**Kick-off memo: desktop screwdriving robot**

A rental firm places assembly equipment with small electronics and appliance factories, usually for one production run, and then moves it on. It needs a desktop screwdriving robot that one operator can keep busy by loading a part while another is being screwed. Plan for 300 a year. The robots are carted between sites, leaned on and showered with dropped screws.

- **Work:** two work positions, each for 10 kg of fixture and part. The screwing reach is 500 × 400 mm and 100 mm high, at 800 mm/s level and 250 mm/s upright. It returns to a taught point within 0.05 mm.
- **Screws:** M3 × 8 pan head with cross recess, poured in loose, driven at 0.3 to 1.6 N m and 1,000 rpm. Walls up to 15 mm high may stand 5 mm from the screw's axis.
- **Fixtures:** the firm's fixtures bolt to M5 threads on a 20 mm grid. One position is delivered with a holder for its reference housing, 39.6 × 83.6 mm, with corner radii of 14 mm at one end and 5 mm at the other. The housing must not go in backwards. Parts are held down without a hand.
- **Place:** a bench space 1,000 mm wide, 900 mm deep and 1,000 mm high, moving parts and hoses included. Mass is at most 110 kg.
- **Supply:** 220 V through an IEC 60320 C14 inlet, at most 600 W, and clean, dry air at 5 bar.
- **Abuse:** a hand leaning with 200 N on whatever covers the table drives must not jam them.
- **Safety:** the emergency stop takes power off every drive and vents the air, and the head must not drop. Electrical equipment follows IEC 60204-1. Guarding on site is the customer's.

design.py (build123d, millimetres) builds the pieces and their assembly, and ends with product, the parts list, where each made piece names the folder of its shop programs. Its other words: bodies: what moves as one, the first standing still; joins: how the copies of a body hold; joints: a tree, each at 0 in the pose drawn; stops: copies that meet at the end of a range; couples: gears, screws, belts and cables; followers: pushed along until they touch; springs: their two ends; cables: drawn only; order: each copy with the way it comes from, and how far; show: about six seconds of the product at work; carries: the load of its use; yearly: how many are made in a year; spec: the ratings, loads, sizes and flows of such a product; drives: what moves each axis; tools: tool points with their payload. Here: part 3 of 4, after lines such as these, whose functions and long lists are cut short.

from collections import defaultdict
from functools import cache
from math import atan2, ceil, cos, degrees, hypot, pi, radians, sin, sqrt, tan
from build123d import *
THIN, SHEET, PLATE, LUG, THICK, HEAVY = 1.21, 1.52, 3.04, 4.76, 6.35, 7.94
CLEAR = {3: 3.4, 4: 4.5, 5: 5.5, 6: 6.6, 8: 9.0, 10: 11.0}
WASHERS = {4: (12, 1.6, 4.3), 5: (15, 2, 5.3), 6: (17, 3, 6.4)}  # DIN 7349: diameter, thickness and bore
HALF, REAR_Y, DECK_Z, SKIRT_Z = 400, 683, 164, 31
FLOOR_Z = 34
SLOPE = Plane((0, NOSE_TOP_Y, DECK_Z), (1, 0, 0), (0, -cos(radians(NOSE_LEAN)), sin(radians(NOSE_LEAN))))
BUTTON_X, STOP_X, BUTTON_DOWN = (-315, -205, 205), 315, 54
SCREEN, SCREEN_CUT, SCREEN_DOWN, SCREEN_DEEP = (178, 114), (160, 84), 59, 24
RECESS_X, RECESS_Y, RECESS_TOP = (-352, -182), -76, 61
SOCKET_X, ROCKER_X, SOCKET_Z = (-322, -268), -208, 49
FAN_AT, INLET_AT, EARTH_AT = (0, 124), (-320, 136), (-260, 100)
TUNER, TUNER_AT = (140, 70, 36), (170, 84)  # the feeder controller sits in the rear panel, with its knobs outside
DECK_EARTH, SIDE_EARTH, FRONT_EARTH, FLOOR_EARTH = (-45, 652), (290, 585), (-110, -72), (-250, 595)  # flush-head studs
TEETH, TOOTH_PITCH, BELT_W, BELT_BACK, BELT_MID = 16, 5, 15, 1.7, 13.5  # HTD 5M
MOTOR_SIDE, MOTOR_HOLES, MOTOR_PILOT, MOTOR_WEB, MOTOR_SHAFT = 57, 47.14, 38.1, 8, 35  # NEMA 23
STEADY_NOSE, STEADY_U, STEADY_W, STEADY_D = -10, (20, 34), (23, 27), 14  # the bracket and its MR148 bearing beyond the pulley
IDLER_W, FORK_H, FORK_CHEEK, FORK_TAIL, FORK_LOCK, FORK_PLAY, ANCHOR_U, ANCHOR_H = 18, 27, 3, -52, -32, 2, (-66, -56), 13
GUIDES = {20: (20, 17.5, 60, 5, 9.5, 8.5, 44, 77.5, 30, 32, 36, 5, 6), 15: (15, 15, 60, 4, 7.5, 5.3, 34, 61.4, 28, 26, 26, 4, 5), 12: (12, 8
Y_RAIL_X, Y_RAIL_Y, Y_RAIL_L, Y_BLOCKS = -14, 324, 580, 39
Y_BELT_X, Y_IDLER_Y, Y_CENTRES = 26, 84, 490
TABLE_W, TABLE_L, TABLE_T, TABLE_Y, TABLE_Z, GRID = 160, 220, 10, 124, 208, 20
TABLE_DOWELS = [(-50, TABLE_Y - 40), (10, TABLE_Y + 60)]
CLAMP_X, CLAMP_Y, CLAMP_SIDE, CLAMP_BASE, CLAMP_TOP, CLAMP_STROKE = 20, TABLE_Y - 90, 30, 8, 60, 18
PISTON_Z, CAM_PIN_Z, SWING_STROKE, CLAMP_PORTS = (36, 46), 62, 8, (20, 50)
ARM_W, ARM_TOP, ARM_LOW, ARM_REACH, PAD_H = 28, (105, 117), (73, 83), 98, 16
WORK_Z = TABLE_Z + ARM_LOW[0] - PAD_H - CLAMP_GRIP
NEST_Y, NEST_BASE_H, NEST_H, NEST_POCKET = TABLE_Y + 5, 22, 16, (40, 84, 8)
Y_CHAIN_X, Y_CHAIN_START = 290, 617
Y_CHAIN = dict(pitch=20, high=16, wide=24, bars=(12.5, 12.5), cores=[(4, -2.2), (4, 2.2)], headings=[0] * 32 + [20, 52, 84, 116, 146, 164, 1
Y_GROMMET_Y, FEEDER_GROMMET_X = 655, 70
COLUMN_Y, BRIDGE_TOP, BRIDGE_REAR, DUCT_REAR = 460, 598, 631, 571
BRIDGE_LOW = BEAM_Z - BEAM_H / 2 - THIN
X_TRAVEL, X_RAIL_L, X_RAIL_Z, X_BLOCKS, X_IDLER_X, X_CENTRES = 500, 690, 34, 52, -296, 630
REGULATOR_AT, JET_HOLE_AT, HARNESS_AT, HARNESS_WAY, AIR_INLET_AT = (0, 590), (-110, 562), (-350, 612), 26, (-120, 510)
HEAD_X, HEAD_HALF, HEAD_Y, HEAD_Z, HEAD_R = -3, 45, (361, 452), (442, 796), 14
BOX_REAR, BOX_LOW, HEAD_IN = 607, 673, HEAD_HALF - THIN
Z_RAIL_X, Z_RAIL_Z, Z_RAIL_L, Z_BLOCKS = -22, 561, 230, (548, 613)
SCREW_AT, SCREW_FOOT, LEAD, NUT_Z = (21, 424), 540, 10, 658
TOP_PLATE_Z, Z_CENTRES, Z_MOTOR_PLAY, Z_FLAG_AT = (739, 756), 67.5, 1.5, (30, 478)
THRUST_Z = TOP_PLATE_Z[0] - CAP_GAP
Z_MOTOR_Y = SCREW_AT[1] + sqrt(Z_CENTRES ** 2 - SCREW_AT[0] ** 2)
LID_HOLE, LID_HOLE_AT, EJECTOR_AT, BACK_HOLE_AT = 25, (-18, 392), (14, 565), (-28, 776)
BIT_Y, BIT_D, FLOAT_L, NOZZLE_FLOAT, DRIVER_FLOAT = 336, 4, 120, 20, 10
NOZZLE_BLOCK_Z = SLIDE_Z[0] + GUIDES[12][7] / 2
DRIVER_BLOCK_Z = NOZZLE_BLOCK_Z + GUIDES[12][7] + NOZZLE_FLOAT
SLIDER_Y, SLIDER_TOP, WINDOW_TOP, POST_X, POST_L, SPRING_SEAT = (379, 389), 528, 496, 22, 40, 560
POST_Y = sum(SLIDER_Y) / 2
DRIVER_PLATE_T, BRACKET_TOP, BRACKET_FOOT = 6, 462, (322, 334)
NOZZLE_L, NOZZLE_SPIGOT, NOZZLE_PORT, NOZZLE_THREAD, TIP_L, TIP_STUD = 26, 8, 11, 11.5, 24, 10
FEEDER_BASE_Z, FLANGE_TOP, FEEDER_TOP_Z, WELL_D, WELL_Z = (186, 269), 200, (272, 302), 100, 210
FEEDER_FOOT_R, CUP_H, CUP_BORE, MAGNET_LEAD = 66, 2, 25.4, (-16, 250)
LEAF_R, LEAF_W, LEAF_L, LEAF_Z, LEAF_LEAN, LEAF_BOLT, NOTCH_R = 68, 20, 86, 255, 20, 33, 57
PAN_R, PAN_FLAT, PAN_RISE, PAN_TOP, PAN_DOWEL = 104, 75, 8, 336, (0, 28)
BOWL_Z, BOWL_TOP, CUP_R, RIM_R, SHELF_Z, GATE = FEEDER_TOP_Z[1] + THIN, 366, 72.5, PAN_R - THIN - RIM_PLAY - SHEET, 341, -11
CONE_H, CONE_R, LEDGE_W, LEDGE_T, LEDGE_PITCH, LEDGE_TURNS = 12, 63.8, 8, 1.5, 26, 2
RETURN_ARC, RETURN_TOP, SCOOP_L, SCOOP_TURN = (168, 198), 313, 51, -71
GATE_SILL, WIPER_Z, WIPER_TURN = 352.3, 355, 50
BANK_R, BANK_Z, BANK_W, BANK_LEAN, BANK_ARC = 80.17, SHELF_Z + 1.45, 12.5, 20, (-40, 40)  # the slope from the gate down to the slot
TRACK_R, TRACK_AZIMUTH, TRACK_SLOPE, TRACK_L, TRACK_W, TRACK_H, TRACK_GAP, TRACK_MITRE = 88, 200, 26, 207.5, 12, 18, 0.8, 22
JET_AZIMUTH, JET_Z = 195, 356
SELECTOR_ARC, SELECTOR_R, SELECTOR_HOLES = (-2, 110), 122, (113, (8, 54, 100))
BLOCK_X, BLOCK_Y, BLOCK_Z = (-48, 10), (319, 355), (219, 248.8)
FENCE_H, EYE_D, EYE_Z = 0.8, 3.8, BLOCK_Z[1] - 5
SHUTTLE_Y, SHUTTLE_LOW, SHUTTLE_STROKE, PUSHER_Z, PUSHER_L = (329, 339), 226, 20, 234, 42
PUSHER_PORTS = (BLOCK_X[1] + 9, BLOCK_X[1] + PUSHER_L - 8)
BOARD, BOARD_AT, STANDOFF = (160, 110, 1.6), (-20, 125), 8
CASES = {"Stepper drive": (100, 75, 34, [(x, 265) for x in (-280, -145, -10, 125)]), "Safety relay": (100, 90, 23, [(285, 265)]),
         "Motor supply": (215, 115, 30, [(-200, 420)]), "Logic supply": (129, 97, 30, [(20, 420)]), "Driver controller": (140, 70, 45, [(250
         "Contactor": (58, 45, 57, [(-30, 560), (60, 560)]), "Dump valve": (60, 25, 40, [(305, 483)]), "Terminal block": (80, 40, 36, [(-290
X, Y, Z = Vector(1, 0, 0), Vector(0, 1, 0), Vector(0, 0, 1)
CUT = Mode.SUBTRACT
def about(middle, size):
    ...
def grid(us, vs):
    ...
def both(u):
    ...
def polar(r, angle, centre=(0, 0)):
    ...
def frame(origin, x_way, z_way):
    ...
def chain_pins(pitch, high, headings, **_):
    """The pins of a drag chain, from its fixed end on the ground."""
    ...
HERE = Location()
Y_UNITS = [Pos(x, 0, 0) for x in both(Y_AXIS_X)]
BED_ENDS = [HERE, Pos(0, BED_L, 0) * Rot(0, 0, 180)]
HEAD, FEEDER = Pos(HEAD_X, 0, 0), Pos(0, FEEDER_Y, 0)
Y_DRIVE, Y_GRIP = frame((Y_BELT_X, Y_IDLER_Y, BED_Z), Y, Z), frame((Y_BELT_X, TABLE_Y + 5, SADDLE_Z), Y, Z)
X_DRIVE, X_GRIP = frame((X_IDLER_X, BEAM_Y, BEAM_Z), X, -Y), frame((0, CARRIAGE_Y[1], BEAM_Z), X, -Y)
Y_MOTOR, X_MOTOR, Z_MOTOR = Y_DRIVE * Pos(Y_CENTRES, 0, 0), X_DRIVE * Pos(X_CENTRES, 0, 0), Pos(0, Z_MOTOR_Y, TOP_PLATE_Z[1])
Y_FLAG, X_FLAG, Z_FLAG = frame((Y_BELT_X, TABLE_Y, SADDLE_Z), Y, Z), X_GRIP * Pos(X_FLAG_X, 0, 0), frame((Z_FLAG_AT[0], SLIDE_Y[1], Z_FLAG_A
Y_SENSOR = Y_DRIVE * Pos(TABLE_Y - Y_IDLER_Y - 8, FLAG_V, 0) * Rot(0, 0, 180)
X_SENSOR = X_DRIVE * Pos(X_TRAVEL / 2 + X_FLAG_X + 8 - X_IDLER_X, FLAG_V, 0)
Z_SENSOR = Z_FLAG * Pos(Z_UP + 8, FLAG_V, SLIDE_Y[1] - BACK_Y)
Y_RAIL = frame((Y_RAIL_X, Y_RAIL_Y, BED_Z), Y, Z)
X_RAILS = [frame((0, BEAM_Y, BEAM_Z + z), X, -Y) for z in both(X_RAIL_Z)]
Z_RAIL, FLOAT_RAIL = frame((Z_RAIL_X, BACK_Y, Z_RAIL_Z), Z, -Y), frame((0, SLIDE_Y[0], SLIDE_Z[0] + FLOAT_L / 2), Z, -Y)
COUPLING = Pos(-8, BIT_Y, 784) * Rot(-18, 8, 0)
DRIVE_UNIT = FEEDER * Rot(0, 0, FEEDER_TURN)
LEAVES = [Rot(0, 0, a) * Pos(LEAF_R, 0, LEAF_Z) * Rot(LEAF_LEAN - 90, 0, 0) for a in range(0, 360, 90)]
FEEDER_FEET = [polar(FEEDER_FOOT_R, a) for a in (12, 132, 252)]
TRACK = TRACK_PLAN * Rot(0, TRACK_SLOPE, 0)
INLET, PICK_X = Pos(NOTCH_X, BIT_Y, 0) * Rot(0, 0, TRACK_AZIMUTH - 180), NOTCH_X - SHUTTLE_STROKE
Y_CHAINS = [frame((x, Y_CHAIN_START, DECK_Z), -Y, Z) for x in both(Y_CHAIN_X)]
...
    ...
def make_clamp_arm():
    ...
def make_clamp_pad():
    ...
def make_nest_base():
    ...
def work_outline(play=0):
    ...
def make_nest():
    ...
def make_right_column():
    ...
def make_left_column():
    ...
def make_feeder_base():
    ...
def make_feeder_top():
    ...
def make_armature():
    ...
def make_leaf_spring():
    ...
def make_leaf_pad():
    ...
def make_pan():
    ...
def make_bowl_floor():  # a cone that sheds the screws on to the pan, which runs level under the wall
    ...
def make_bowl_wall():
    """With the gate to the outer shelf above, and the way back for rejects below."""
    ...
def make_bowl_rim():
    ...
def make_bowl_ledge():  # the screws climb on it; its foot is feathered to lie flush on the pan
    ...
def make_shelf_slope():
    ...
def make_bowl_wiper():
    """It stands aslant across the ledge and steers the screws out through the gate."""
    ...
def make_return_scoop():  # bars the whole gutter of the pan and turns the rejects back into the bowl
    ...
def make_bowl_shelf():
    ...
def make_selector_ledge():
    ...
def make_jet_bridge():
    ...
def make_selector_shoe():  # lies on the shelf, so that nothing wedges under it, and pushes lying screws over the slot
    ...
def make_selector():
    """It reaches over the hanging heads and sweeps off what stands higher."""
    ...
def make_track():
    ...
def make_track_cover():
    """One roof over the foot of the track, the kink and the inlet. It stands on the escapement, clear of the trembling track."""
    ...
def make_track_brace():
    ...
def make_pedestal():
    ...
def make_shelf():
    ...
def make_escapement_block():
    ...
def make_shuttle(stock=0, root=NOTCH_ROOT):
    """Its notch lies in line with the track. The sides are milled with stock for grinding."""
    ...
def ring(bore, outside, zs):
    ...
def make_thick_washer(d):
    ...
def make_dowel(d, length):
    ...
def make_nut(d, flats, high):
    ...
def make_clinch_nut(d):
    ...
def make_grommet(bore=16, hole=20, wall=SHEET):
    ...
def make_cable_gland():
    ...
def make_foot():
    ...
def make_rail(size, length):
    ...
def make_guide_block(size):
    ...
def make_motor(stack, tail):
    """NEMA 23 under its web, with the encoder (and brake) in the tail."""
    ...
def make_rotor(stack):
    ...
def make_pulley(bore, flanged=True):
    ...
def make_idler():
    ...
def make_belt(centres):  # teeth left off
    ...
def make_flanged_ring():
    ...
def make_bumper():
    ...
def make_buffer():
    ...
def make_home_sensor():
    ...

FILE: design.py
def make_driver_housing():
    with BuildPart() as housing:
        rounds(37, [(0, 0)], "z", (26, 126))
        with BuildSketch(Plane.XY.offset(126)):
            RectangleRounded(38, 38, 9)
        extrude(amount=85)
        fillet(housing.edges().group_by(Axis.Z)[-1], 4)
        turned([(18.4, 126), (30, 126), (30, 144), (24, 144)], CUT)
        for side in both(1):
            block(both(8), (side * 18.2, side * 20), (152, 197), CUT)  # recess of the rating plate
            holes(4.5, grid(both(12.5), (143, 198)), "y", (side * 15, side * 20))
        block((17, 20), both(7.5), (176, 204), CUT)  # reversing switch
        block((17, 20), both(5), (184, 196))
        block((18.4, 20), both(5), (156, 168), CUT)
        holes(2, grid([-9], range(32, 122, 6)), "x", (15.6, 20))  # grip dimples
        prism([(-17, 140), (-20, 140), (-27, 102, 2), (-17, 100)], "y", both(6))  # start lever
    return housing.part


def make_driver_nose():
    with BuildPart() as nose:
        turned([(5.53, -42), (11, -42), (13.5, -38), (13.5, 0), (22, 0), (22, 8), (16, 8), (16, 17), (18.5, 17), (18.5, 26), (0, 26), (0, 10), (8.1, 10), (8.1, 3.9), (5.53, 3.9)])
        holes(3, [polar(14.3, a) for a in range(0, 360, 30)], "z", (-42, -16))  # flutes of the torque nut
        tapped(DRIVER_BOLTS, through=8)
    return nose.part


def make_driver_ring():
    with BuildPart() as coupling:
        turned(corners((16, 19.5), (8, 17)))
        holes(5, [polar(21, a) for a in range(0, 360, 45)], "z", (8, 17))
    return coupling.part


def make_driver_spindle():
    with BuildPart() as spindle:
        turned([(0, -25), (2, -25), (2, -51), (4.5, -51), (5.5, -49), (5.5, 4), (8, 4), (8, 9.9), (0, 9.9)])
        with Locations(*[(0, y, -40) for y in both(2.8)]):
            Sphere(1.25)  # the chuck's sprung balls
        block((0.5, 3), both(2.5), (-31, -25))  # drives the bit's half-moon tail
    return spindle.part


def make_bit():
    with BuildPart() as bit:
        turned([(0, -145), (0.5, -145), (BIT_D / 2, -142), (BIT_D / 2, -41.1), (1.5, -40.6), (1.5, -39.4), (BIT_D / 2, -38.9), (BIT_D / 2, -25), (0, -25)])
        block((0.5, 3), both(2.5), (-31, -25), CUT)
        for u, v in grid(both(1), both(1)):
            block((0.4 * u, 3 * u), (0.4 * v, 3 * v), (-145, -138), CUT)
    return bit.part


def make_driver_plug():
    with BuildPart() as plug:
        turned([(0, 211), (9.5, 211), (9.5, 221, 1), (7.5, 221), (7, 226), (0, 226)])
    return plug.part


def make_cord_coupling():
    with BuildPart() as coupling:
        turned([(0, 0), (7, 0), (10, 3), (10, 14), (11.5, 14), (11.5, 24), (10, 24), (10, 37), (6, 42), (0, 42)])
    return coupling.part


def make_elbow():
    """M5 push-in elbow; the hose leaves along x."""
    with BuildPart() as elbow:
        turned([(0, -3.2), (2.5, -3.2), (2.5, 0), (4, 0), (4, 3), (4.8, 3), (4.8, 14, 2), (0, 14)])
        hexagon(8.2, (0, 3))
        rounds(9, [(0, 8.5)], "x", (0, 17))
        holes(2.4, [(0, 0)], "z", (-4, 9.5))
        holes(2.5, [(0, 8.5)], "x", (0, 17))
    return elbow.part


def make_speed_controller():
    with BuildPart() as valve:
        add(make_elbow())
        turned([(0, 14), (3.5, 14), (3.5, 16), (1.5, 16), (1.5, 18), (3.5, 18), (3.5, 21), (0, 21)])
    return valve.part


def make_air_jet():
    with BuildPart() as jet:
        turned([(0.8, -5), (2.5, -5), (2.5, 0), (5.5, 0), (5.5, 14), (4.5, 14), (4.5, 16), (6, 16), (6, 18), (0.8, 18)])
        hexagon(11.5, (0, 6))
        holes(1.6, [(0, 0)], "z", (0, 6))
        rounds(3, [(0, 10)], "x", (-9, -4))  # needle valve, set to about 10 l/min
        rounds(7, [(0, 10)], "x", (-12, -9))
    return jet.part


def make_clamp_cylinder():
    with BuildPart() as body:
        block(about(0, CLAMP_SIDE), about(0, CLAMP_SIDE), (CLAMP_BASE, CLAMP_TOP))
        chamfer(body.edges().filter_by(Axis.Z), 2)
        rounds(16, [(0, 0)], "z", (CLAMP_TOP, CLAMP_TOP + 23))
        holes(10.06, [(0, 0)], "z", (CLAMP_BASE + 4, CLAMP_TOP + 23))
        holes(16.06, [(0, 0)], "z", (PISTON_Z[0] - CLAMP_STROKE, PISTON_Z[1]))
        holes(3, [(0, CAM_PIN_Z)], "x", (0, 9))
        holes(4, [(0, -13.6), (0, 13.6), (-13.6, 0)], "z", (CLAMP_BASE, CLAMP_TOP))  # sensor grooves
        holes(5, grid([0], CLAMP_PORTS), "x", (11, 15))
        clearance(CLAMP_BOLTS)
        bores(CLAMP_BOLTS.places, 7.4, -5, 0)
    return body.part


def make_cam_pin():
    with BuildPart() as pin:
        rounds(3, [(0, CAM_PIN_Z)], "x", (3.6, 7.8))
    return pin.part


def make_clamp_rod(hand):
    """The cam groove swings the rod through a quarter turn, then lets it pull straight down."""
    with BuildPart() as rod:
        (low, high), top = PISTON_Z, ARM_TOP[0] + 3
        turned([(0, low - 2), (5, low - 2), (5, low - 0.03), (3, low - 0.03), (3, high + 0.03), (5, high + 0.03), (5, top), (0, top)])
        with Locations(*[Rot(0, 0, -hand * 9 * k) * Pos(5.3, 0, CAM_PIN_Z + SWING_STROKE * k / 10) * Rot(0, 90, 0) for k in range(11)]):
            Cylinder(1.75, 4.4, mode=CUT)
        with BuildSketch(Plane.XZ.offset(hand * 5.3)), Locations((0, CAM_PIN_Z + (SWING_STROKE + CLAMP_STROKE) / 2 + 0.3)):
            SlotCenterToCenter(CLAMP_STROKE - SWING_STROKE, 3.5, rotation=90)
        extrude(amount=2.2, both=True, mode=CUT)
        for side in both(1):
            block((4 * side, 6 * side), both(5), (ARM_TOP[0] - 0.2, top), CUT)
        tapped(ARM_BOLT)
    return rod.part


def make_pusher():
    with BuildPart() as body:
        axis, xs = (sum(SHUTTLE_Y) / 2, PUSHER_Z), (BLOCK_X[1], BLOCK_X[1] + PUSHER_L)
        prism(corners(about(axis[0], 29), about(axis[1], 29), 3), "x", xs)
        holes(8.06, [axis], "x", (xs[0], xs[0] + 12))
        holes(16.06, [axis], "x", (xs[0] + 10, xs[0] + 18 + SHUTTLE_STROKE))
        holes(4, [(axis[0] - 13.2, axis[1]), (axis[0] + 13.2, axis[1])], "x", xs)  # sensor grooves
        holes(5, grid(PUSHER_PORTS, [axis[0]]), "z", (PUSHER_Z + 10.5, PUSHER_Z + 15))
        clearance(PUSHER_BOLTS, sunk=4)
    return body.part


def make_pusher_rod():
    with BuildPart() as rod:
        axis, end, piston = [(sum(SHUTTLE_Y) / 2, PUSHER_Z)], BLOCK_X[1] - 0.5, BLOCK_X[1] + 10 + SHUTTLE_STROKE
        rounds(4, axis, "x", (end - 7, end))
        rounds(8, axis, "x", (end, piston))
        rounds(16, axis, "x", (piston, piston + 8))
    return rod.part


def make_pick_sensor():
    with BuildPart() as sensor:
        rounds(4, [(0, 0)], "z", (-14, 0))
        hexagon(7, (0, 3))
    return sensor.part


def make_magnet():
    with BuildPart() as magnet:
        top = FEEDER_TOP_Z[0] - HEAVY - 0.8
        block(both(45), both(14), (WELL_Z, WELL_Z + 4), r=3)
        block(both(30), both(14), (WELL_Z, top))
        block(both(20), both(15), (top - 5, top), CUT)
        block(both(19), both(26), (WELL_Z + 16, top - 5), r=8)
        block(both(10), both(14), (top - 5, top))
        clearance(MAGNET_BOLTS)
    return magnet.part


def make_rubber_mount():
    with BuildPart() as mount:
        high = FEEDER_BASE_Z[0] - DECK_Z - CUP_H
        turned([(0, -FEEDER_STUDS.length), (3, -FEEDER_STUDS.length), (3, 0), (12.5, 0), (12.5, high), (3, high), (3, high - 8), (0, high - 8)])
    return mount.part


def link_plate(pitch, high, **_):
    """The outer plate of a link, which laps over the round of the link before it."""
    with BuildSketch() as plate:
        SlotCenterToCenter(pitch, high - 1.4)
        with Locations((pitch / 2, 0)):
            Circle(high / 2 + 0.2, mode=CUT)
        with Locations((-pitch / 2, 0)):
            Circle(high / 8, mode=CUT)
    return plate.sketch


def make_drag_chain(chain, foot):
    pitch, high, half, pins, plate = chain["pitch"], chain["high"], chain["wide"] / 2, chain_pins(**chain), link_plate(**chain)
    links = [Pos(*pin) * Rot(0, 0, heading) * Pos(pitch / 2, 0) for pin, heading in zip(pins, chain["headings"][:-1])]
    with BuildSketch() as cheeks:
        with Locations(*links):
            Rectangle(pitch, high - 0.4)
        with Locations(*pins[1:-1]):
            Circle(high / 2 - 0.5)
    with BuildSketch() as plates, Locations(*links[1:]):
        add(plate)
    with BuildSketch() as bars:  # on the outer side of the bow, and on the inner
        for v, length in zip(both(high / 2 - 1), chain["bars"]):
            with Locations(*[link * Pos(0, v) for link in links]):
                Rectangle(length, 2)
    with BuildPart() as part:
        push(bars.sketch, "y", both(half - 1))
        for side in both(1):
            push(cheeks.sketch, "y", (side * (half - 3.5), side * (half - 0.8)))
            push(plates.sketch, "y", (side * (half - 0.8), side * half))
        block((-pitch, 6), both(half - 1), (0, 2))  # fixed end
        block((1, 5), both(half - 2), (1, high - 3))  # strain relief
        for d, v in chain["cores"]:
            holes(d + 0.1, [(v, high / 2)], "x", (1, 5))
        clearance(foot)
    return part.part


def make_chain_end(chain, head):
    """The last link, which is screwed to the slide and travels with it."""
    pitch, high, half, (x, z), plate = chain["pitch"], chain["high"], chain["wide"] / 2, chain_pins(**chain)[-2], link_plate(**chain)
    with BuildPart() as end:
        block((x - pitch, x - 0.2 * pitch), both(half - 1), (z + high / 2 - 3.5, z + high / 2))
        for side in both(1):
            block((x - pitch, x), (side * (half - 3.5), side * (half - 0.8)), about(z, high - 0.4))
        holes(high, [(x, z)], "y", both(half))
        for side in both(1):
            push(Pos(x - pitch / 2, z) * Rot(0, 0, 180) * plate, "y", (side * (half - 0.8), side * half))
        tapped(head, through=3.5)
    return end.part


def make_screen():
    with BuildPart() as screen:
        block(about(0, SCREEN[0]), about(0, SCREEN[1]), (0, 7), r=3)
        chamfer(screen.edges().group_by(Axis.Z)[-1], 1.5)
        block(both(70), both(42), (5, 7), CUT, r=2)
        block(about(0, SCREEN[0] - 12), about(0, SCREEN[1] - 12), (6.6, 7), CUT, r=3)  # seat of the front film
        holes(3, grid([78], (-14, 0, 14)), "z", (6, 7))  # status lamps
        block(about(0, SCREEN_CUT[0]), about(0, SCREEN_CUT[1]), (-SCREEN_DEEP, 0))
        tapped(SCREEN_SCREWS.at(HERE, Rot(0, 0, 180)), through=10)
    return screen.part


def make_screen_clip():
    with BuildPart() as clip:
        edge, back = SCREEN_CUT[0] / 2, -SCREEN_DEEP - 1.5
        prism(strip([(edge - 12, back), (edge + 5, back), (edge + 5, -SHEET)], 1.5), "y", both(28))
        clearance(SCREEN_SCREWS)
    return clip.part


def make_screen_glass():
    with BuildPart() as glass:
        block(both(70), both(42), (5, 6), r=2)
    return glass.part


def make_push_button():
    with BuildPart() as button:
        turned([(0, -28), (8, -28), (8, -18), (9.5, -18), (9.5, 0), (11, 0), (11, 0.8), (9, 2), (7.5, 2), (7.5, 1), (7, 1), (7, 2), (0, 2)])
    return button.part


def make_stop_button():
    with BuildPart() as button:
        turned([(0, -38), (10, -38), (10, -14), (11, -14), (11, 1.5), (13, 1.5), (13, 10), (10, 10), (10, 17), (16.5, 17), (16.5, 30, 3), (10, 31), (10, 30.3), (0, 30.3)])
    return button.part


def make_stop_collar():
    with BuildPart() as collar:
        turned([(11.1, 0), (22, 0), (22, 1.5), (15.5, 1.5), (15, 12), (13.1, 12), (13.1, 1.5), (11.1, 1.5)])
    return collar.part


def make_d_socket():
    with BuildPart() as socket:
        block(both(15.4), both(6.2), (0, 1), r=1)
        prism(symmetric([(7.4, -4, 2), (8.8, 4, 2)]), "z", (1, 7))
        holes(1.1, grid([2.77 * k for k in range(-2, 3)], [1.4]) + grid([2.77 * (k + 0.5) for k in range(-2, 2)], [-1.4]), "z", (3, 7))
        block(both(9.5), both(5.3), (-9, 0), r=1)
        holes(3.1, grid(both(12.5), [0]), "z", (0, 1))
    return socket.part


def make_post(high, stud):
    """A hexagon post, M3 inside and M3 on its stud."""
    with BuildPart() as post:
        hexagon(5, (0, high))
        rounds(3, [(0, 0)], "z", (-stud, 0))
        holes(3, [(0, 0)], "z", (1.5, high))
    return post.part


def make_rocker():
    with BuildPart() as rocker:
        block(both(15.5), both(11.8), (0, 2), r=1)
        prism([(-12, 2), (12, 2), (12, 7), (0, 4), (-12, 3.5)], "y", both(9))
        block(both(14), both(10.5), (-22, 0))
        prism(symmetric([(14, -8), (14.6, -SHEET - 0.1)]), "y", both(4))  # catches
    return rocker.part


def make_mains_inlet():
    with BuildPart() as inlet:
        block(both(15.5), both(17.5), (0, 2.5), r=2)
        block(both(13.5), both(15.5), (-22, 0))
        prism(symmetric([(13.5, -8), (14.2, -SHEET - 0.1)]), "y", both(4))  # catches
        prism(symmetric([(12, -2), (12, 9), (7, 14)]), "z", (-14, 2.5), CUT)
        for u, v in ((-7, 4), (0, 8), (7, 4)):
            block(about(u, 2), about(v, 4), (-14, -1))
        block(both(11), (-14, -5), (2, 2.5), CUT)  # fuse drawer
    return inlet.part


def make_fan():
    with BuildPart() as fan:
        ys = (REAR_Y - SHEET - 15, REAR_Y - SHEET)
        prism(corners(about(FAN_AT[0], 60), about(FAN_AT[1], 60), 4), "y", ys)
        holes(57, [FAN_AT], "y", ys)
        rounds(26, [FAN_AT], "y", ys)
        for k in range(7):
            block((12, 29.2), both(6), both(0.5), at=Pos(FAN_AT[0], sum(ys) / 2, FAN_AT[1]) * Rot(0, 360 * k / 7, 0) * Rot(35, 0, 0))
        tapped(FAN_SCREWS, through=15)
    return fan.part


def make_regulator():
    with BuildPart() as regulator:
        turned([(0, -43), (13, -43, 2), (14, -14), (14, -10), (15, -10), (15, THIN), (0, THIN)])
        holes(3, [polar(14.3, a) for a in range(0, 360, 30)], "z", (-43, -18))
        block(both(20), both(20), (THIN, 38), r=4)
        turned([(0, 38), (16, 38), (16, 58, 8), (0, 58)])
    return regulator.part


def make_air_inlet():
    with BuildPart() as union:
        turned([(4, -22), (7, -22), (7, -14), (8, -14), (8, 0), (7, 5), (7, 14), (4, 14)])
        hexagon(19, (0, 5))
        holes(8, [(0, 0)], "z", (0, 5))
    return union.part


def make_ejector():
    with BuildPart() as ejector:
        (x, y), low = EJECTOR_AT, TOP_PLATE_Z[1]
        block(about(x, 16), about(y, 70), (low, low + 3), r=2)
        block(about(x, 16), about(y, 50), (low, low + 28), r=1)
        clearance(EJECTOR_SCREWS)
    return ejector.part


def make_case(name):
    length, wide, high, _ = CASES[name]
    with BuildPart() as case:
        block(about(0, length + 20), about(0, min(wide, 40)), (0, 2), r=2)
        block(about(0, length), about(0, wide), (0, high), r=1)
        holes(CLEAR[3], grid(both(length / 2 + 5), [0]), "z", (0, 2))
        holes(3.5, grid([7.5 * k for k in range(-3, 4)], both(wide / 2 - 5)), "z", (high - 3, high))
        if wide > 50:
            slots(wide - 26, 3, grid(range(8 - length // 2, length // 2 - 4, 8), [0]), "z", (high - 4, high), turn=90)
    return case.part


def make_feeder_controller():
    with BuildPart() as controller:
        wide, high, deep = TUNER
        block(about(0, wide + 28), about(0, high + 10), (0, 2), r=3)
        block(about(0, wide), about(0, high), (-deep, 0), r=1)
        rounds(20, grid(both(30), [0]), "z", (2, 12))  # stroke and frequency
        clearance(TUNER_SCREWS)
    return controller.part


def make_shoulder_screw():
    with BuildPart() as post:
        turned([(0, -POSTS.length), (2, -POSTS.length), (2, 0), (2.5, 0), (2.5, POST_L), (4.5, POST_L), (4.5, POST_L + 4), (0, POST_L + 4)])
        hexagon(3, (POST_L + 1.5, POST_L + 4), CUT)
    return post.part


WORK_HOLES = grid(about(-CLAMP_X, 29), (NEST_Y + 12, NEST_Y + 36))


def make_workpiece():
    with BuildPart() as work:
        low, top = TABLE_Z + NEST_BASE_H + NEST_H - NEST_POCKET[2], WORK_Z
        prism(work_outline(0.2), "z", (low, top))
        rounds(19, [(-CLAMP_X, top + 4)], "y", (NEST_Y + 16, NEST_Y + 41))
        rounds(14, [(-CLAMP_X, top + 4)], "y", (NEST_Y + 7, NEST_Y + 16))
        holes(2.5, WORK_HOLES, "z", (top - 8, top))
    return work.part


# ================================================================ assembly
PLACES, BODIES, JOINS, SCREW_KINDS = defaultdict(list), defaultdict(list), [], {}
SIDES = {-1: "Left", 1: "Right"}
# Set screws, shoulder screws, motor and arm bolts, the nozzle tip, the shuttle and all screws of the feeder go in with medium threadlocker.


class Bench:
    """Pieces that are put together in order; a bench with a name is built aside and fitted as one."""

    def __init__(self, name=None, at=HERE, body="frame"):
        self.name, self.at, self.body, self.steps = name, at, body, []

    def copy(self, piece, place=HERE, body=None):
        PLACES[piece].append(self.at * place)
        BODIES[body or self.body].append(f"{piece}-{len(PLACES[piece])}")
        return BODIES[body or self.body][-1]

    def toward(self, way):
        return Plane(self.at).from_local_coords(way) - self.at.position

    def step(self, way, *copies, travel=120, **words):
        """The way in is a direction, a list of straight moves, or a word for what is laid in place."""
        if isinstance(way, Vector):
            words |= {"from": self.toward(way), "travel": travel}
        else:
            words |= {"in_place": way} if isinstance(way, str) else {"path": [self.toward(move) for move in way]}
        self.steps.append({"put": list(copies), **words})
        return copies

    def put(self, piece, way, place=HERE, body=None, join=None, travel=70):
        name, = self.step(way, self.copy(piece, place, body), travel=travel)
        if join:
            JOINS.append([name, *join])
        return name

    def screw(self, *patterns, body=None, piece=None, then=None, **words):
        for s in patterns:
            name = piece or f"{s.kind} screw M{s.d}x{s.length}"
            if not piece:
                SCREW_KINDS[name] = (s.kind, s.d, s.length)
            rows = defaultdict(list)
            for place in s.places:
                rows[tuple(round(v, 5) for v in Plane(place).z_dir)].append(self.copy(name, place, body))
            for way, copies in rows.items():
                self.step([Vector(way) * (s.length + 0.1), then] if then else Vector(way), *copies, travel=s.length + (45 if piece else 12), **words)

    def screw_on_washers(self, s, then=None):
        for place in s.places:
            way = Plane(place).z_dir
            self.put(f"Thick washer M{s.d}", [way * 5, then] if then else way, place * Pos(0, 0, -WASHERS[s.d][1]), travel=15)
        self.screw(s, then=then)

    def pin(self, s, holder, body=None):
        for place in s.places:
            self.put(f"Dowel {s.d}x{s.length}", Plane(place).z_dir, place * Pos(0, 0, -s.length), body, (holder, "press"), s.length + 12)

    def clinch(self, s, t, sheet):
        for place in s.places:
            self.put(f"Clinch nut M{s.d}", -Plane(place).z_dir, place * Pos(0, 0, -s.grip - t) * Rot(180, 0, 0), join=(sheet, "press"), travel=12)

    def grommet(self, sheet, place, piece="Grommet"):
        self.put(piece, Plane(place).z_dir, place, join=(sheet, "snap"))

    def earth(self, sheet, head, inward, t=SHEET):
        """A stud on a patch that is masked from the paint; the lead's ring tag under the nut is left off"""
        stud = frame(head, X, inward)
        self.put("Earth stud", -inward, stud, join=(sheet, "press"), travel=20)
        self.put("Lock washer", inward, stud * Pos(0, 0, t), travel=20)
        self.put("Nut M4", inward, stud * Pos(0, 0, t + 0.5), travel=20)

    def fit(self, other, way, travel=150):
        self.steps.append({"group": other.name, "steps": other.steps})
        self.step(way, "@" + other.name, travel=travel)


def fit_motor(bench, axis, at, kind):
    aside, up = Bench(f"{axis} motor", bench.at * at, bench.body), Plane(at).z_dir
    rotor = f"{axis} rotor"
    aside.step(Z, aside.copy(f"{kind} motor"), aside.copy(f"{kind} rotor", body=rotor))
    aside.put("Motor pulley", Z, body=rotor)
    aside.screw(Screws("Set", 4, 5, "+x", 8.5, [(0, 0.5)], 0), body=rotor)
    bench.fit(aside, -up)

def fit_belt_drive(bench, carrier, axis, drive, motor, sensor, grip, rider):
    up, wheel = Plane(drive).z_dir, f"{axis} idler"
    fit_motor(bench, axis, motor, "Axis")
    bench.screw(MOTOR_BOLTS.at(motor))
    roller = Bench(wheel, bench.at * drive * Pos(0, 0, BELT_MID))
    idler = roller.put("Idler", Z, body=wheel)
    for side in both(1):
        end = Rot(90 + 90 * side, 0, 0) * Pos(0, 0, -IDLER_W / 2 - 1)
        outer, inner = roller.step(Z * side, roller.copy("Idler bearing outer ring", end, wheel), roller.copy("Idler bearing inner ring", end))
        JOINS.extend([[outer, idler, "press"], [inner, idler.replace("Idler", "Idler pin"), "press"]])
        roller.put("Idler shim", Z * side, end * Pos(0, 0, -0.5))
        if side < 0:
            roller.put("Idler spacer", Z)  # keeps the force of pressing the pin off the balls
    tensioner = Bench(f"{axis} tensioner", bench.at * drive)
    fork = tensioner.put("Idler fork", Z)
    tensioner.fit(roller, X)
    bench.put("Tension block", up, drive)
    bench.screw(ANCHOR_BOLTS.at(drive))
    bench.fit(tensioner, up)
    bench.put(f"{axis[0]} belt", "wound", drive)  # it is laid round both wheels while the fork is loose and the idler has no pin
    bench.put("Idler pin", up, drive * Pos(0, 0, 0.5), join=(fork, "press"))
    steady, at = Bench(f"{axis} shaft bracket", bench.at * motor), Pos(0, 0, STEADY_W[0])
    bracket = steady.put("Shaft bracket", Z)
    outer, _ = steady.step(Z, steady.copy("Shaft bearing outer ring", at), steady.copy("Shaft bearing inner ring", at, f"{axis} rotor"))
    JOINS.append([outer, bracket, "press"])
    bench.fit(steady, up)
    bench.screw(STEADY_BOLTS.at(motor), TENSION_BOLT.at(drive), FORK_BOLT.at(drive))  # the bracket centres itself on the shaft before the belt is tight
    bench.put("Belt clamp", [Plane(grip).y_dir * -2, up * 70], grip, rider)
    bench.put("Belt plate", [Plane(grip).y_dir * 3, up * 70], grip, rider)
    bench.screw(BELT_SCREWS.at(grip), body=rider, then=up * 70)
    bench.put("Cable bush", up, sensor * SENSOR_LEAD, join=(carrier, "snap"))
    bench.put("Home sensor", up, sensor)
    bench.screw(SENSOR_SCREWS.at(sensor))


def fit_guide(bench, name, size, length, at, blocks, body=None):
    """The blocks are pushed along the rail for the screws that they cover."""
    _, *runners = bench.step(Plane(at).z_dir, bench.copy(f"{name} rail", at, body), *[bench.copy(f"{name} guide block", at * Pos(u, 0, 0), rider) for u, rider in blocks])
    screws, long = rail_screws(size, length), GUIDES[size][7]
    covered = [p for p in screws.places if any(abs(p.position.X - u) < long / 2 + 5 for u, _ in blocks)]
    bench.screw(screws.only([p for p in screws.places if p not in covered]).at(at), body=body)
    for place in covered:
        side = 1 if place.position.X < 0 else -1
        row = sorted(zip(runners, blocks), key=lambda pair: side * pair[1][0])
        shifts = {runner: side * (place.position.X - u) + (k + 0.5) * (long + 1) + 5 for k, (runner, (u, _)) in enumerate(row)}
        bench.screw(screws.only([place]).at(at), body=body, aside={runner: bench.toward(Plane(at).x_dir * side * shift) for runner, shift in shifts.items() if shift > 0})


def fit_chain(bench, axis, at, foot, head, body):
    bench.put(f"{axis} drag chain", "threaded", at)
    bench.screw(foot.at(at))
    bench.put(f"{axis} chain end", -Plane(at).x_dir, at, body, travel=30)
    bench.screw(head.at(at), body=body)


def fit_flag(bench, at):
    bench.put("Home flag", -Plane(at).z_dir, at)
    bench.screw(FLAG_SCREWS.at(at))


def build_frame(robot):
    for k, place in enumerate(CROSSES):
        member = robot.put("Cross member", Z, place)
        robot.pin(BED_PIN.at(place).at(*Y_UNITS), member)
        for pins in CROSS_PINS.values():
            robot.pin(pins.only([pins.places[k]]), member)
    for side, name in SIDES.items():
        rail = robot.put(f"{name} side rail", X * side)
        robot.screw(CROSS_BOLTS[side])
        robot.pin(COLUMN_PINS[side], rail)
        robot.put(f"{name} column", Z)
        robot.screw(COLUMN_BOLTS[side])
    robot.screw(FOOT_STUDS.at(*CROSSES), piece="Foot")
    for k, unit in enumerate(Y_UNITS, 1):
        bed = Bench(f"Y{k} bed", unit)
        fit_belt_drive(bed, bed.put("Y bed", Z), f"Y{k}", Y_DRIVE, Y_MOTOR, Y_SENSOR, Y_GRIP, f"table {k}")
        fit_guide(bed, "Y", 20, Y_RAIL_L, Y_RAIL, [(y - Y_RAIL_Y, f"table {k}") for y in about(TABLE_Y, 2 * Y_BLOCKS)])
        for end in BED_ENDS:
            bed.put("End block", Z, end)
        bed.screw(END_BOLTS.at(*BED_ENDS))
        bed.screw(Y_BUFFER.at(*BED_ENDS), piece="Buffer", then=Z * 70)
        robot.fit(bed, Z)
        robot.screw(BED_BOLTS.at(*CROSSES).at(unit))
    robot.put("Feeder plate", Z)
    robot.screw(LEDGE_SCREWS[1].at(Y_UNITS[0]), LEDGE_SCREWS[-1].at(Y_UNITS[1]))


def close_base(robot):
    top = Bench("deck")
    deck = top.put("Deck", Z)
    top.earth(deck, (*DECK_EARTH, DECK_Z), -Z)
    top.grommet(deck, Pos(FEEDER_GROMMET_X, Y_GROMMET_Y, DECK_Z))
    robot.fit(top, Z)
    for (side, name), chain in zip(SIDES.items(), Y_CHAINS):
        flank = Bench(f"{name.lower()} side cover")
        cover = flank.put(f"{name} side cover", Z)
        flank.clinch(Y_CHAIN_FOOT.at(chain), SHEET, cover)
        flank.earth(cover, (side * SIDE_EARTH[0], SIDE_EARTH[1], DECK_Z), -Z)
        flank.grommet(cover, Pos(side * Y_CHAIN_X, Y_GROMMET_Y, DECK_Z), "Narrow grommet")
        robot.fit(flank, [Z * 160, X * -36 * side, Y * 700])
    robot.screw(*SKIRT_SCREWS.values(), DECK_SCREWS.at(*Y_UNITS), TOE_SCREWS.at(BED_ENDS[1]).at(*Y_UNITS))

    rear = Bench("rear panel")
    panel = rear.put("Rear panel", Y)
    rear.earth(panel, (EARTH_AT[0], REAR_Y, EARTH_AT[1]), -Y)
    rear.put("Mains inlet", Y, frame((INLET_AT[0], REAR_Y, INLET_AT[1]), X, Y), join=(panel, "snap"))
    rear.put("Fan", -Y)
    rear.clinch(TUNER_SCREWS.at(TUNER_PLACE), SHEET, panel)
    rear.put("Feeder controller", Y, TUNER_PLACE)
    rear.screw(FAN_SCREWS, TUNER_SCREWS.at(TUNER_PLACE))
    robot.fit(rear, Y)
    robot.screw(*REAR_SCREWS.values())

    front, out = Bench("front shell"), SLOPE.z_dir
    panel = front.put("Front panel", Z)
    for side, name in SIDES.items():
        front.put(f"{name} cheek", X * side, join=(panel, "weld"))  # TIG, ground flush
    front.put("Socket panel", Y, join=(panel, "weld"))
    front.clinch(NOSE_SCREWS, SHEET, panel)
    front.earth(panel, (*FRONT_EARTH, FLOOR_Z), Z)
    at = SLOPE.location * Pos(0, -SCREEN_DOWN, 0)
    front.step(out, front.copy("Touch screen", at), front.copy("Screen glass", at))
    for side in both(1):
        front.put("Screen clip", -out, at * Rot(0, 0, 90 - 90 * side))
    front.screw(SCREEN_SCREWS.at(at, at * Rot(0, 0, 180)))
    for x in BUTTON_X:
        at = SLOPE.location * Pos(x, -BUTTON_DOWN, 0)
        front.put("Push button", out, at)
        front.put("Button nut", -out, at * Pos(0, 0, -SHEET - 3))
    at = SLOPE.location * Pos(STOP_X, -BUTTON_DOWN, 0)
    front.put("Stop collar", out, at)
    front.put("Stop button", out, at)
    front.put("Stop button nut", -out, at * Pos(0, 0, -SHEET - 5))
    for x in SOCKET_X:
        at = frame((x, RECESS_Y, SOCKET_Z), X, -Y)
        front.put("Serial socket", -Y, at)
        for u in both(12.5):
            front.put("Jack post", -Y, at * Pos(u, 0, 1))
            front.put("Nut M3", Y, at * Pos(u, 0, -SHEET - 2.4) * Rot(0, 0, 30))
    front.put("Power switch", -Y, frame((ROCKER_X, RECESS_Y, SOCKET_Z), X, -Y), join=("Socket panel-1", "snap"))
    robot.fit(front, -Y)
    robot.screw(TOE_SCREWS.at(*Y_UNITS))


def clamp_at(side):
    return Pos(-side * CLAMP_X, CLAMP_Y, TABLE_Z) * Rot(0, 0, 90 - 90 * side)


def build_tables(robot):
    for k, (side, unit, chain) in enumerate(zip(both(1), Y_UNITS, Y_CHAINS), 1):
        body, swing = f"table {k}", f"clamp {k}"
        saddle = Bench(f"saddle {k}", unit, body)
        saddle.pin(TABLE_PINS, saddle.put("Saddle", Z))
        fit_flag(saddle, Y_FLAG)
        robot.fit(saddle, Z)
        robot.screw(SADDLE_BOLTS.at(unit), Y_GRIP_BOLTS.at(unit * Y_GRIP), body=body)
        robot.put("Y cover", Z, unit)
        robot.screw(Y_COVER_SCREWS.at(*BED_ENDS).at(unit))

        clamp = Bench(swing, unit * clamp_at(side), body)
        clamp.put("Clamp base", Z)
        clamp.step(Z, clamp.copy("Swing cylinder"), clamp.copy("Cam pin"), clamp.copy("Swing piston", body=f"piston {k}"), clamp.copy(f"{SIDES[side]} swing rod", body=swing))
        clamp.screw(CLAMP_BOLTS)
        table = Bench(body, unit, body)
        plate = table.put("Table", Z)
        table.fit(clamp, Z)
        table.screw(CLAMP_BASE_BOLTS.at(clamp_at(side)))
        for z in CLAMP_PORTS:
            table.put("Speed controller", X * side, clamp_at(side) * frame((CLAMP_SIDE / 2, 0, z), -Y * side, X))
        arm = table.put("Clamp arm", Z, clamp_at(side), swing)
        table.screw(ARM_BOLT.at(clamp_at(side)), body=swing)
        table.put("Clamp pad", X * side, clamp_at(side), swing, join=(arm, "glue"))
        if side > 0:
            for x, y in TABLE_DOWELS:
                table.put("Dowel", Z, Pos(x, y, TABLE_Z - TABLE_T), join=(plate, "press"))
            table.pin(NEST_PINS, table.put("Nest base", Z))
            table.screw(NEST_BASE_BOLTS)
            nest = table.put("Nest", Z)
            table.screw(NEST_BOLTS)
            table.put("Workpiece", Z, join=(nest, "rests"))
        robot.fit(table, Z)
        robot.screw(TABLE_BOLTS.at(unit), body=body)
        robot.put("Chain hanger", X * side, unit * HANGERS[side], body)
        robot.screw(HANGER_SCREWS.at(unit * HANGERS[side]), body=body)
        fit_chain(robot, "Y", chain, Y_CHAIN_FOOT, Y_CHAIN_HEAD, body)


def build_bridge(robot):
    beam = Bench("beam")
    girder = beam.put("Beam", Z)
    for rail in X_RAILS:
        fit_guide(beam, "X", 15, X_RAIL_L, rail, [(x, "head") for x in about(HEAD_X, 2 * X_BLOCKS)])
    fit_belt_drive(beam, girder, "X", X_DRIVE, X_MOTOR, X_SENSOR, HEAD * X_GRIP, "head")
    robot.fit(beam, Z)
    for pins in BEAM_PINS.values():
        robot.pin(pins, girder)
    robot.screw(*BEAM_BOLTS.values())
    robot.screw(*X_BUFFERS.values(), piece="Buffer")
    carriage = Bench("carriage", HEAD, "head")
    plate = carriage.put("X carriage", Y)
    for x, z in HEAD_DOWELS:
        carriage.put("Head dowel", -Y, frame((x, HEAD_Y[1] - 8, z), X, Y), join=(plate, "press"))
    fit_flag(carriage, X_FLAG)
    robot.fit(carriage, -Y)
    robot.screw(CARRIAGE_BOLTS.at(HEAD), X_GRIP_BOLTS.at(HEAD * X_GRIP), body="head")


def build_z_axis(head):
    screw = Pos(*SCREW_AT, 0)
    head.put("Back plate", Y)
    fit_guide(head, "Z", 15, Z_RAIL_L, Z_RAIL, [(z - Z_RAIL_Z, "slide") for z in Z_BLOCKS])
    head.screw(Z_BUMPERS, piece="Bumper")
    head.put("Home sensor", -Y, Z_SENSOR)
    head.screw(SENSOR_SCREWS.at(Z_SENSOR))
    support = head.put("Foot bearing block", -Y)
    head.screw(FOOT_BLOCK_BOLTS)
    at = screw * Pos(0, 0, SCREW_FOOT - 5)
    outer, inner = head.step(Z, head.copy("Foot bearing outer ring", at), head.copy("Foot bearing inner ring", at, "ball screw"))
    JOINS.extend([[outer, support, "press"], [inner, "Ball screw-1", "press"]])  # the inner ring is a push fit, in which the screw can grow
    slide = Bench("Z slide", HEAD, "slide")
    slide.put("Z slide", Y)
    fit_flag(slide, Z_FLAG)
    slide.put("Nut bracket", Z)
    slide.screw(NUT_BRACKET_BOLTS)
    head.fit(slide, -Y)
    head.screw(SLIDE_BOLTS, body="slide")
    head.step(Z, head.copy("Ball screw", screw, "ball screw"), head.copy("Ball nut", body="slide"))
    head.screw(NUT_BOLTS, body="slide")
    top = Bench("top plate", HEAD, "head")
    plate = top.put("Top plate", Z)
    for z in (7, 0):
        at = screw * Pos(0, 0, THRUST_Z + z)
        outer, _ = top.step(-Z, top.copy("Thrust bearing outer ring", at), top.copy("Thrust bearing inner ring", at, "ball screw"))
        JOINS.append([outer, plate, "press"])
    top.put("Bearing cap", -Z)
    top.screw(CAP_BOLTS)
    head.fit(top, Z)
    head.screw(TOP_PLATE_BOLTS)
    head.put("Locknut", Z, screw * Pos(0, 0, THRUST_Z + 14), "ball screw")
    fit_motor(head, "Z", Z_MOTOR, "Z")
    for x in about(0, MOTOR_HOLES):
        head.put("Nut strip", Z, Z_MOTOR * Pos(x, 0, 0))
    head.screw(Z_MOTOR_BOLTS.at(Z_MOTOR))
    head.put("Z belt", "wound", frame((*SCREW_AT, TOP_PLATE_Z[1]), (-SCREW_AT[0], Z_MOTOR_Y - SCREW_AT[1], 0), Z))
    at = screw * Pos(0, 0, TOP_PLATE_Z[1] + 2 * BELT_MID) * Rot(180, 0, 0)
    head.put("Screw pulley", Z, at, "ball screw")  # it has no flanges, and slides into the slack belt
    head.screw(Screws("Set", 4, 5, "+x", 7.5, [(0, 0.5)], 0).at(at), body="ball screw")
    head.put("Vacuum ejector", Z)
    head.screw(EJECTOR_SCREWS)
    back = head.put("Head back", Y)
    head.screw(HEAD_BACK_SCREWS)
    head.grommet(back, frame((BACK_HOLE_AT[0], BOX_REAR, BACK_HOLE_AT[1]), X, Y))


def build_head(robot):
    head = Bench("head", HEAD, "head")
    build_z_axis(head)
    middle = FLOAT_RAIL.position.Z
    fit_guide(head, "Float", 12, FLOAT_L, FLOAT_RAIL, [(NOZZLE_BLOCK_Z - middle, "nozzle"), (DRIVER_BLOCK_Z - middle, "driver")], "slide")
    head.put("Stop plate", -Z, body="slide")
    head.screw(STOP_PLATE_BOLTS, body="slide")
    nozzle = Bench("nozzle", HEAD, "nozzle")
    bracket = nozzle.put("Nozzle bracket", Z)
    nozzle.put("Spring pin", Z, Pos(0, POST_Y, BRACKET_TOP - 10), join=(bracket, "press"))
    nozzle.put("Bit seal", -Z, NOZZLE_AT * Pos(0, 0, NOZZLE_SPIGOT - 0.9))
    nozzle.put("Nozzle body", -Z, NOZZLE_AT)
    nozzle.screw(Screws("Set", 4, 5, "-y", -9.98, [(0, NOZZLE_SPIGOT / 2)], 0).at(NOZZLE_AT))
    nozzle.put("Nozzle tip", -Z, NOZZLE_AT * Pos(0, 0, -NOZZLE_L))
    nozzle.put("Elbow", X, NOZZLE_AT * frame((7, 0, -NOZZLE_PORT), Z, X))
    head.fit(nozzle, -Y)
    head.screw(BRACKET_BOLTS, body="nozzle")
    head.put("Nozzle spring", Z, Pos(0, POST_Y, BRACKET_TOP), "nozzle")
    slider = head.put("Driver slider", Z, body="driver")
    head.screw(SLIDER_BOLTS, body="driver")
    head.put("Spring block", -Y, body="slide")
    head.screw(SPRING_BLOCK_BOLTS, body="slide")
    for x in both(POST_X):
        head.put("Driver spring", -Y, Pos(x, POST_Y, SLIDER_TOP), "driver")
    head.screw(POSTS, body="driver", piece="Shoulder screw")
    head.put("Driver plate", -Y, body="driver")
    head.pin(DRIVER_PINS, slider, "driver")
    head.screw(DRIVER_PLATE_BOLTS, body="driver")
    driver = Bench("driver", HEAD, "driver")
    driver.step(Z, *[driver.copy(f"Screwdriver {part}", DRIVER_AT) for part in ("nose", "ring", "housing", "plug")], driver.copy("Screwdriver spindle", DRIVER_AT, "spindle"))
    driver.put("Bit", -Z, DRIVER_AT, "spindle", join=("Screwdriver spindle-1", "snap"))
    head.fit(driver, Z)
    head.screw(DRIVER_BOLTS.at(DRIVER_AT), body="driver")
    robot.fit(head, -Y)
    robot.screw(HEAD_BOLTS.at(HEAD), body="head")


def close_bridge(robot):
    rear = Bench("beam rear cover")
    cover = rear.put("Beam rear cover", Y)
    rear.clinch(TRAY_SCREWS, THIN, cover)
    rear.grommet(cover, frame((*JET_HOLE_AT, BRIDGE_LOW), X, -Z), "Narrow grommet")
    at = frame((AIR_INLET_AT[0], BRIDGE_REAR, AIR_INLET_AT[1]), X, Y)
    rear.put("Air inlet", Y, at)
    rear.put("Air inlet nut", -Y, at * Pos(0, 0, -THIN - 5))
    rear.put("Air regulator", [Z * 46, Y * -120], Pos(*REGULATOR_AT, BRIDGE_LOW))
    rear.put("Regulator nut", -Z, Pos(*REGULATOR_AT, BRIDGE_LOW - 7))
    robot.fit(rear, Y)
    robot.screw(REAR_COVER_SCREWS, then=Y * 200)
    for side, name in SIDES.items():
        robot.put(f"{name} column cover", X * side)
        robot.screw(COLUMN_SIDE_SCREWS[side], COLUMN_FRONT_SCREWS[side])
    robot.put("Beam cover", [Z * 3, X * 900])
    robot.screw(*BEAM_FRONT_SCREWS.values(), *BEAM_TOP_SCREWS.values())
    tray = Bench("chain tray")
    sheet = tray.put("Chain tray", Z)
    tray.clinch(X_CHAIN_FOOT.at(X_CHAIN_AT), THIN, sheet)
    tray.grommet(sheet, Pos(*HARNESS_AT, BRIDGE_TOP + THIN))
    robot.fit(tray, [Z * 6, Y * 120])
    robot.screw(TRAY_SCREWS)
    fit_chain(robot, "X", X_CHAIN_AT, X_CHAIN_FOOT, X_CHAIN_HEAD, "head")
    hood = Bench("hood", HEAD, "head")
    cover = hood.put("Head cover", Z)
    lid = hood.put("Head lid", Z, join=(cover, "weld"))  # TIG, ground flush
    hood.grommet(lid, Pos(*LID_HOLE_AT, HEAD_Z[1]), "Split grommet")
    robot.fit(hood, Z, 360)
    robot.screw(*[s.at(HEAD) for s in HEAD_SCREWS.values()], body="head")
    robot.put("Cord coupling", Z, COUPLING, "driver")  # it stands on the screwdriver's cord and rises and falls with it

def build_feeder(robot):
    robot.put("Pedestal", Z)
    robot.screw_on_washers(PEDESTAL_BOLTS)
    pusher = Bench("pusher")
    pusher.step(Z, pusher.copy("Escapement cylinder"), pusher.copy("Escapement cylinder rod", body="shuttle"))
    pusher.put("Shuttle", -X, body="shuttle")
    for x in PUSHER_PORTS:
        pusher.put("Speed controller", Z, frame((x, sum(SHUTTLE_Y) / 2, PUSHER_Z + 14.5), Y, Z))
    gate = Bench("escapement")
    gate.put("Escapement block", Z)
    gate.put("Pick sensor", Y, frame((PICK_X, BLOCK_Y[1], EYE_Z), X, Y))
    gate.fit(pusher, X)
    gate.screw(PUSHER_BOLTS)
    gate.put("Shelf", -Z)
    gate.screw(BLOCK_BOLTS)
    robot.fit(gate, Z)
    robot.screw_on_washers(SHELF_BOLTS)

    drive = Bench("vibrator", DRIVE_UNIT)
    drive.put("Feeder base", Z)
    drive.screw(FEEDER_STUDS, piece="Rubber mount")
    drive.put("Feeder magnet", Z)
    drive.screw(MAGNET_BOLTS)
    drive.put("Lock washer", Z, FEEDER_EARTH.places[0] * Pos(0, 0, -0.5))
    drive.screw(FEEDER_EARTH)
    top = Bench("vibrator top", DRIVE_UNIT)
    top.put("Feeder top", Z)
    top.put("Armature", -Z)
    top.screw(ARMATURE_BOLTS)
    drive.fit(top, Z)
    for leaf in LEAVES:
        out = Plane(leaf).z_dir
        for v in both(LEAF_BOLT):
            drive.put("Leaf pad", out, leaf * Pos(0, v, -PLATE))
        drive.put("Leaf spring", out, leaf)
        for v in both(LEAF_BOLT):
            drive.put("Leaf pad", out, leaf * Pos(0, v, SHEET))
    drive.screw(LEAF_LOW_BOLTS, LEAF_TOP_BOLTS)  # tightened with 3 mm gauges between top and base, which sets the magnet's gap
    drive.put("Cable gland", Y, frame((MAGNET_LEAD[0], NOTCH_R, MAGNET_LEAD[1]), X, Y))
    feeder = Bench("feeder", FEEDER)  # the bowl trembles on its leaves by a few tenths, tuned near 65 Hz; it stands with the frame
    feeder.fit(drive, Z)
    feeder.put("Dowel", Z, Pos(*PAN_DOWEL, FEEDER_TOP_Z[1] - 16), join=("Feeder top-1", "press"))
    bowl = Bench("bowl", FEEDER)
    wall = bowl.put("Bowl wall", Z)
    bowl.put("Bowl ledge", Z, Pos(0, 0, BOWL_Z) * Rot(0, 0, GATE), join=(wall, "weld"))
    bowl.put("Return scoop", -Z, Rot(0, 0, RETURN_ARC[1]) * Pos(CUP_R + SHEET, 0, BOWL_Z) * Rot(0, 0, SCOOP_TURN), join=(wall, "weld"))
    shelf = bowl.put("Bowl shelf", Z, join=(wall, "weld"))
    bowl.put("Shelf slope", Z, Rot(0, 0, BANK_ARC[0]), join=(wall, "weld"))
    rim = bowl.put("Bowl rim", Z, join=(shelf, "weld"))
    JOINS.append([bowl.put("Jet bridge", Z, join=(wall, "weld")), rim, "weld"])
    bowl.put("Bowl wiper", Z, Rot(0, 0, GATE) * Pos(CUP_R + SHEET, 0, 0) * Rot(0, 0, WIPER_TURN), join=(wall, "weld"))
    bowl.put("Selector ledge", Z, join=(rim, "weld"))  # along the sill of the rim's slot, ground flush
    pan = Bench("pan", FEEDER)  # TIG, with one gauge strip lying in the slots of shelf and track; then coated as one
    dish = pan.put("Pan", Z)
    pan.put("Track", Z, TRACK, join=(dish, "weld"))
    pan.put("Bowl spacer", Z, Pos(0, 0, BOWL_Z))
    pan.put("Bowl floor", Z, join=(dish, "weld"))
    pan.fit(bowl, Z)
    JOINS.append([wall, dish, "weld"])
    JOINS.append([rim, dish, "weld"])  # the rim is sized to its pan before its seam is shut; nine stitches 15 long from outside, from one end of the selector ledge round to the other
    feeder.fit(pan, Z)
    feeder.put("Bowl washer", Z, BOWL_BOLT.places[0] * Pos(0, 0, -1.6))
    feeder.screw(BOWL_BOLT)
    for piece in ("Selector shoe", "Selector"):
        feeder.put(piece, Vector(polar(1, sum(SELECTOR_ARC) / 2)), travel=130)
    feeder.screw(SELECTOR_SCREWS)
    feeder.put("Air jet", Z, Pos(*polar(TRACK_R, JET_AZIMUTH), JET_Z))
    feeder.put("Track brace", X)
    feeder.screw(BRACE_TOP_SCREW, BRACE_LOW_SCREW.at(TRACK))
    for x, y in FEEDER_FEET:
        robot.put("Foot cup", Z, DRIVE_UNIT * Pos(x, y, DECK_Z))
    robot.fit(feeder, Z)
    robot.screw_on_washers(MOUNT_BOLTS, then=Y * -100)
    robot.put("Track cover", Z, INLET)
    robot.screw(TRACK_COVER_SCREWS.at(INLET))


def fit_electrics(robot):
    """The plate is wired on the bench. With the robot on trestles it is laid under the frame, the frame's leads are plugged in, and it is raised; it comes down the same way."""
    floor = Bench("floor")
    floor.earth(floor.put("Floor plate", Z), (*FLOOR_EARTH, FLOOR_Z - PLATE), Z, PLATE)
    floor.screw(BOARD_POSTS, piece="Board post")
    floor.put("Motion board", Z, Pos(*BOARD_AT, FLOOR_Z + STANDOFF))
    floor.screw(BOARD_SCREWS)
    floor.step(Z, *[floor.copy(name, Pos(*place, FLOOR_Z)) for name, case in CASES.items() for place in case[3]])
    floor.screw(CASE_SCREWS)
    robot.fit(floor, -Z)
    robot.screw(*FLOOR_SIDE_SCREWS.values(), FLOOR_CROSS_SCREWS.at(*CROSSES), NOSE_SCREWS)


ROBOT = Bench()
for stage in (build_frame, close_base, build_tables, build_feeder, build_bridge, build_head, close_bridge, fit_electrics):
    stage(ROBOT)


def copies(name, piece):
    return [place * piece for place in PLACES[name]]


if __name__ == "__main__":
    assembly = Compound(children=[
        *copies("Cross member", make_cross_member()),  # Cross member
        *copies("Left side rail", make_left_side_rail()),  # Left side rail
        *copies("Left column", make_left_column()),  # Left column
        *copies("Right side rail", make_right_side_rail()),  # Right side rail
        *copies("Right column", make_right_column()),  # Right column
        *copies("Foot", make_foot()),  # Foot
        *copies("Y bed", make_y_bed()),  # Y bed
        *copies("Y rail", make_rail(20, Y_RAIL_L)),  # Y rail
        *copies("Y guide block", make_guide_block(20)),  # Y guide block
        *copies("Bumper", make_bumper()),  # Bumper
        *copies("Buffer", make_buffer()),  # Buffer
        *copies("Axis motor", make_motor(76, 18)),  # Axis motor
        *copies("Axis rotor", make_rotor(76)),  # Axis rotor
        *copies("Motor pulley", make_pulley(8)),  # Motor pulley
        *copies("Idler", make_idler()),  # Idler
        *copies("Idler bearing outer ring", make_flanged_ring()),  # Idler bearing outer ring
        *copies("Idler bearing inner ring", ring(5, 8.5, (0, 5))),  # Idler bearing inner ring
        *copies("Idler shim", ring(5.1, 8, (0, 0.5))),  # Idler shim
        *copies("Idler spacer", ring(5.2, 8, both(5))),  # Idler spacer
        *copies("Idler fork", make_idler_fork()),  # Idler fork
        *copies("Idler pin", make_dowel(5, 26)),  # Idler pin
        *copies("Tension block", make_tension_block()),  # Tension block
        *copies("Shaft bracket", make_shaft_bracket()),  # Shaft bracket
        *copies("Shaft bearing outer ring", ring(11.1, STEADY_D, (0, 4))),  # Shaft bearing outer ring
        *copies("Shaft bearing inner ring", ring(8, 11, (0, 4))),  # Shaft bearing inner ring
        *copies("Y belt", make_belt(Y_CENTRES)),  # Y belt
        *copies("Cable bush", make_grommet(4, 6.5, MOTOR_WEB)),  # Cable bush
        *copies("Home sensor", make_home_sensor()),  # Home sensor
        *copies("End block", make_end_block()),  # End block
        *copies("Feeder plate", make_feeder_plate()),  # Feeder plate
        *copies("Deck", make_deck()),  # Deck
        *copies("Earth stud", make_dowel(4, 12)),  # Earth stud
        *copies("Lock washer", ring(4.3, 8, (0, 0.5))),  # Lock washer
        *copies("Nut M4", make_nut(4, 7, 3.2)),  # Nut M4
        *copies("Grommet", make_grommet()),  # Grommet
        *copies("Left side cover", make_left_side_cover()),  # Left side cover
        *copies("Clinch nut M3", make_clinch_nut(3)),  # Clinch nut M3
        *copies("Narrow grommet", make_grommet(11)),  # Narrow grommet
        *copies("Right side cover", make_right_side_cover()),  # Right side cover
        *copies("Rear panel", make_rear_panel()),  # Rear panel
        *copies("Mains inlet", make_mains_inlet()),  # Mains inlet
        *copies("Fan", make_fan()),  # Fan
        *copies("Front panel", make_front_panel()),  # Front panel
        *copies("Left cheek", make_left_cheek()),  # Left cheek
        *copies("Right cheek", make_right_cheek()),  # Right cheek
        *copies("Socket panel", make_socket_panel()),  # Socket panel
        *copies("Clinch nut M4", make_clinch_nut(4)),  # Clinch nut M4
        *copies("Touch screen", make_screen()),  # Touch screen
        *copies("Screen glass", make_screen_glass()),  # Screen glass
        *copies("Screen clip", make_screen_clip()),  # Screen clip
        *copies("Push button", make_push_button()),  # Push button
        *copies("Button nut", make_nut(19, 22, 3)),  # Button nut
        *copies("Stop collar", make_stop_collar()),  # Stop collar
        *copies("Stop button", make_stop_button()),  # Stop button
        *copies("Stop button nut", make_nut(22, 27, 5)),  # Stop button nut
        *copies("Serial socket", make_d_socket()),  # Serial socket
        *copies("Jack post", make_post(5, 7)),  # Jack post
        *copies("Nut M3", make_nut(3, 5.5, 2.4)),  # Nut M3
        *copies("Power switch", make_rocker()),  # Power switch
        *copies("Saddle", make_saddle()),  # Saddle
        *copies("Home flag", make_home_flag()),  # Home flag
        *copies("Belt clamp", make_belt_clamp()),  # Belt clamp
        *copies("Belt plate", make_belt_plate()),  # Belt plate
        *copies("Y cover", make_y_cover()),  # Y cover
        *copies("Clamp base", make_clamp_base()),  # Clamp base
        *copies("Swing cylinder", make_clamp_cylinder()),  # Swing cylinder
        *copies("Cam pin", make_cam_pin()),  # Cam pin
        *copies("Swing piston", ring(6.06, 16, PISTON_Z)),  # Swing piston
        *copies("Left swing rod", make_clamp_rod(-1)),  # Left swing rod
        *copies("Table", make_table()),  # Table
        *copies("Speed controller", make_speed_controller()),  # Speed controller
        *copies("Clamp arm", make_clamp_arm()),  # Clamp arm
        *copies("Clamp pad", make_clamp_pad()),  # Clamp pad
        *copies("Chain hanger", make_chain_hanger()),  # Chain hanger
        *copies("Y drag chain", make_drag_chain(Y_CHAIN, Y_CHAIN_FOOT)),  # Y drag chain
        *copies("Y chain end", make_chain_end(Y_CHAIN, Y_CHAIN_HEAD)),  # Y chain end
        *copies("Right swing rod", make_clamp_rod(1)),  # Right swing rod
        *copies("Dowel", make_dowel(6, 20)),  # Dowel
        *copies("Nest base", make_nest_base()),  # Nest base
        *copies("Nest", make_nest()),  # Nest
        *copies("Workpiece", make_workpiece()),  # Workpiece
        *copies("Pedestal", make_pedestal()),  # Pedestal
        *copies("Thick washer M5", make_thick_washer(5)),  # Thick washer M5
        *copies("Escapement cylinder", make_pusher()),  # Escapement cylinder
        *copies("Escapement cylinder rod", make_pusher_rod()),  # Escapement cylinder rod
        *copies("Shuttle", make_shuttle()),  # Shuttle
        *copies("Elbow", make_elbow()),  # Elbow
        *copies("Escapement block", make_escapement_block()),  # Escapement block
        *copies("Pick sensor", make_pick_sensor()),  # Pick sensor
        *copies("Shelf", make_shelf()),  # Shelf
        *copies("Thick washer M4", make_thick_washer(4)),  # Thick washer M4
        *copies("Feeder base", make_feeder_base()),  # Feeder base
        *copies("Rubber mount", make_rubber_mount()),  # Rubber mount
        *copies("Feeder magnet", make_magnet()),  # Feeder magnet
        *copies("Feeder top", make_feeder_top()),  # Feeder top
        *copies("Armature", make_armature()),  # Armature
        *copies("Leaf pad", make_leaf_pad()),  # Leaf pad
        *copies("Leaf spring", make_leaf_spring()),  # Leaf spring
        *copies("Cable gland", make_cable_gland()),  # Cable gland
        *copies("Pan", make_pan()),  # Pan
        *copies("Track", make_track()),  # Track
        *copies("Bowl spacer", ring(8.4, 16, (0, CONE_H))),  # Bowl spacer
        *copies("Bowl wall", make_bowl_wall()),  # Bowl wall
        *copies("Bowl floor", make_bowl_floor()),  # Bowl floor
        *copies("Bowl ledge", make_bowl_ledge()),  # Bowl ledge
        *copies("Return scoop", make_return_scoop()),  # Return scoop
        *copies("Bowl shelf", make_bowl_shelf()),  # Bowl shelf
        *copies("Shelf slope", make_shelf_slope()),  # Shelf slope
        *copies("Bowl rim", make_bowl_rim()),  # Bowl rim
        *copies("Jet bridge", make_jet_bridge()),  # Jet bridge
        *copies("Bowl wiper", make_bowl_wiper()),  # Bowl wiper
        *copies("Selector ledge", make_selector_ledge()),  # Selector ledge
        *copies("Bowl washer", ring(8.4, 16, (0, 1.6))),  # Bowl washer
        *copies("Selector shoe", make_selector_shoe()),  # Selector shoe
        *copies("Selector", make_selector()),  # Selector
        *copies("Air jet", make_air_jet()),  # Air jet
        *copies("Track cover", make_track_cover()),  # Track cover
        *copies("Track brace", make_track_brace()),  # Track brace
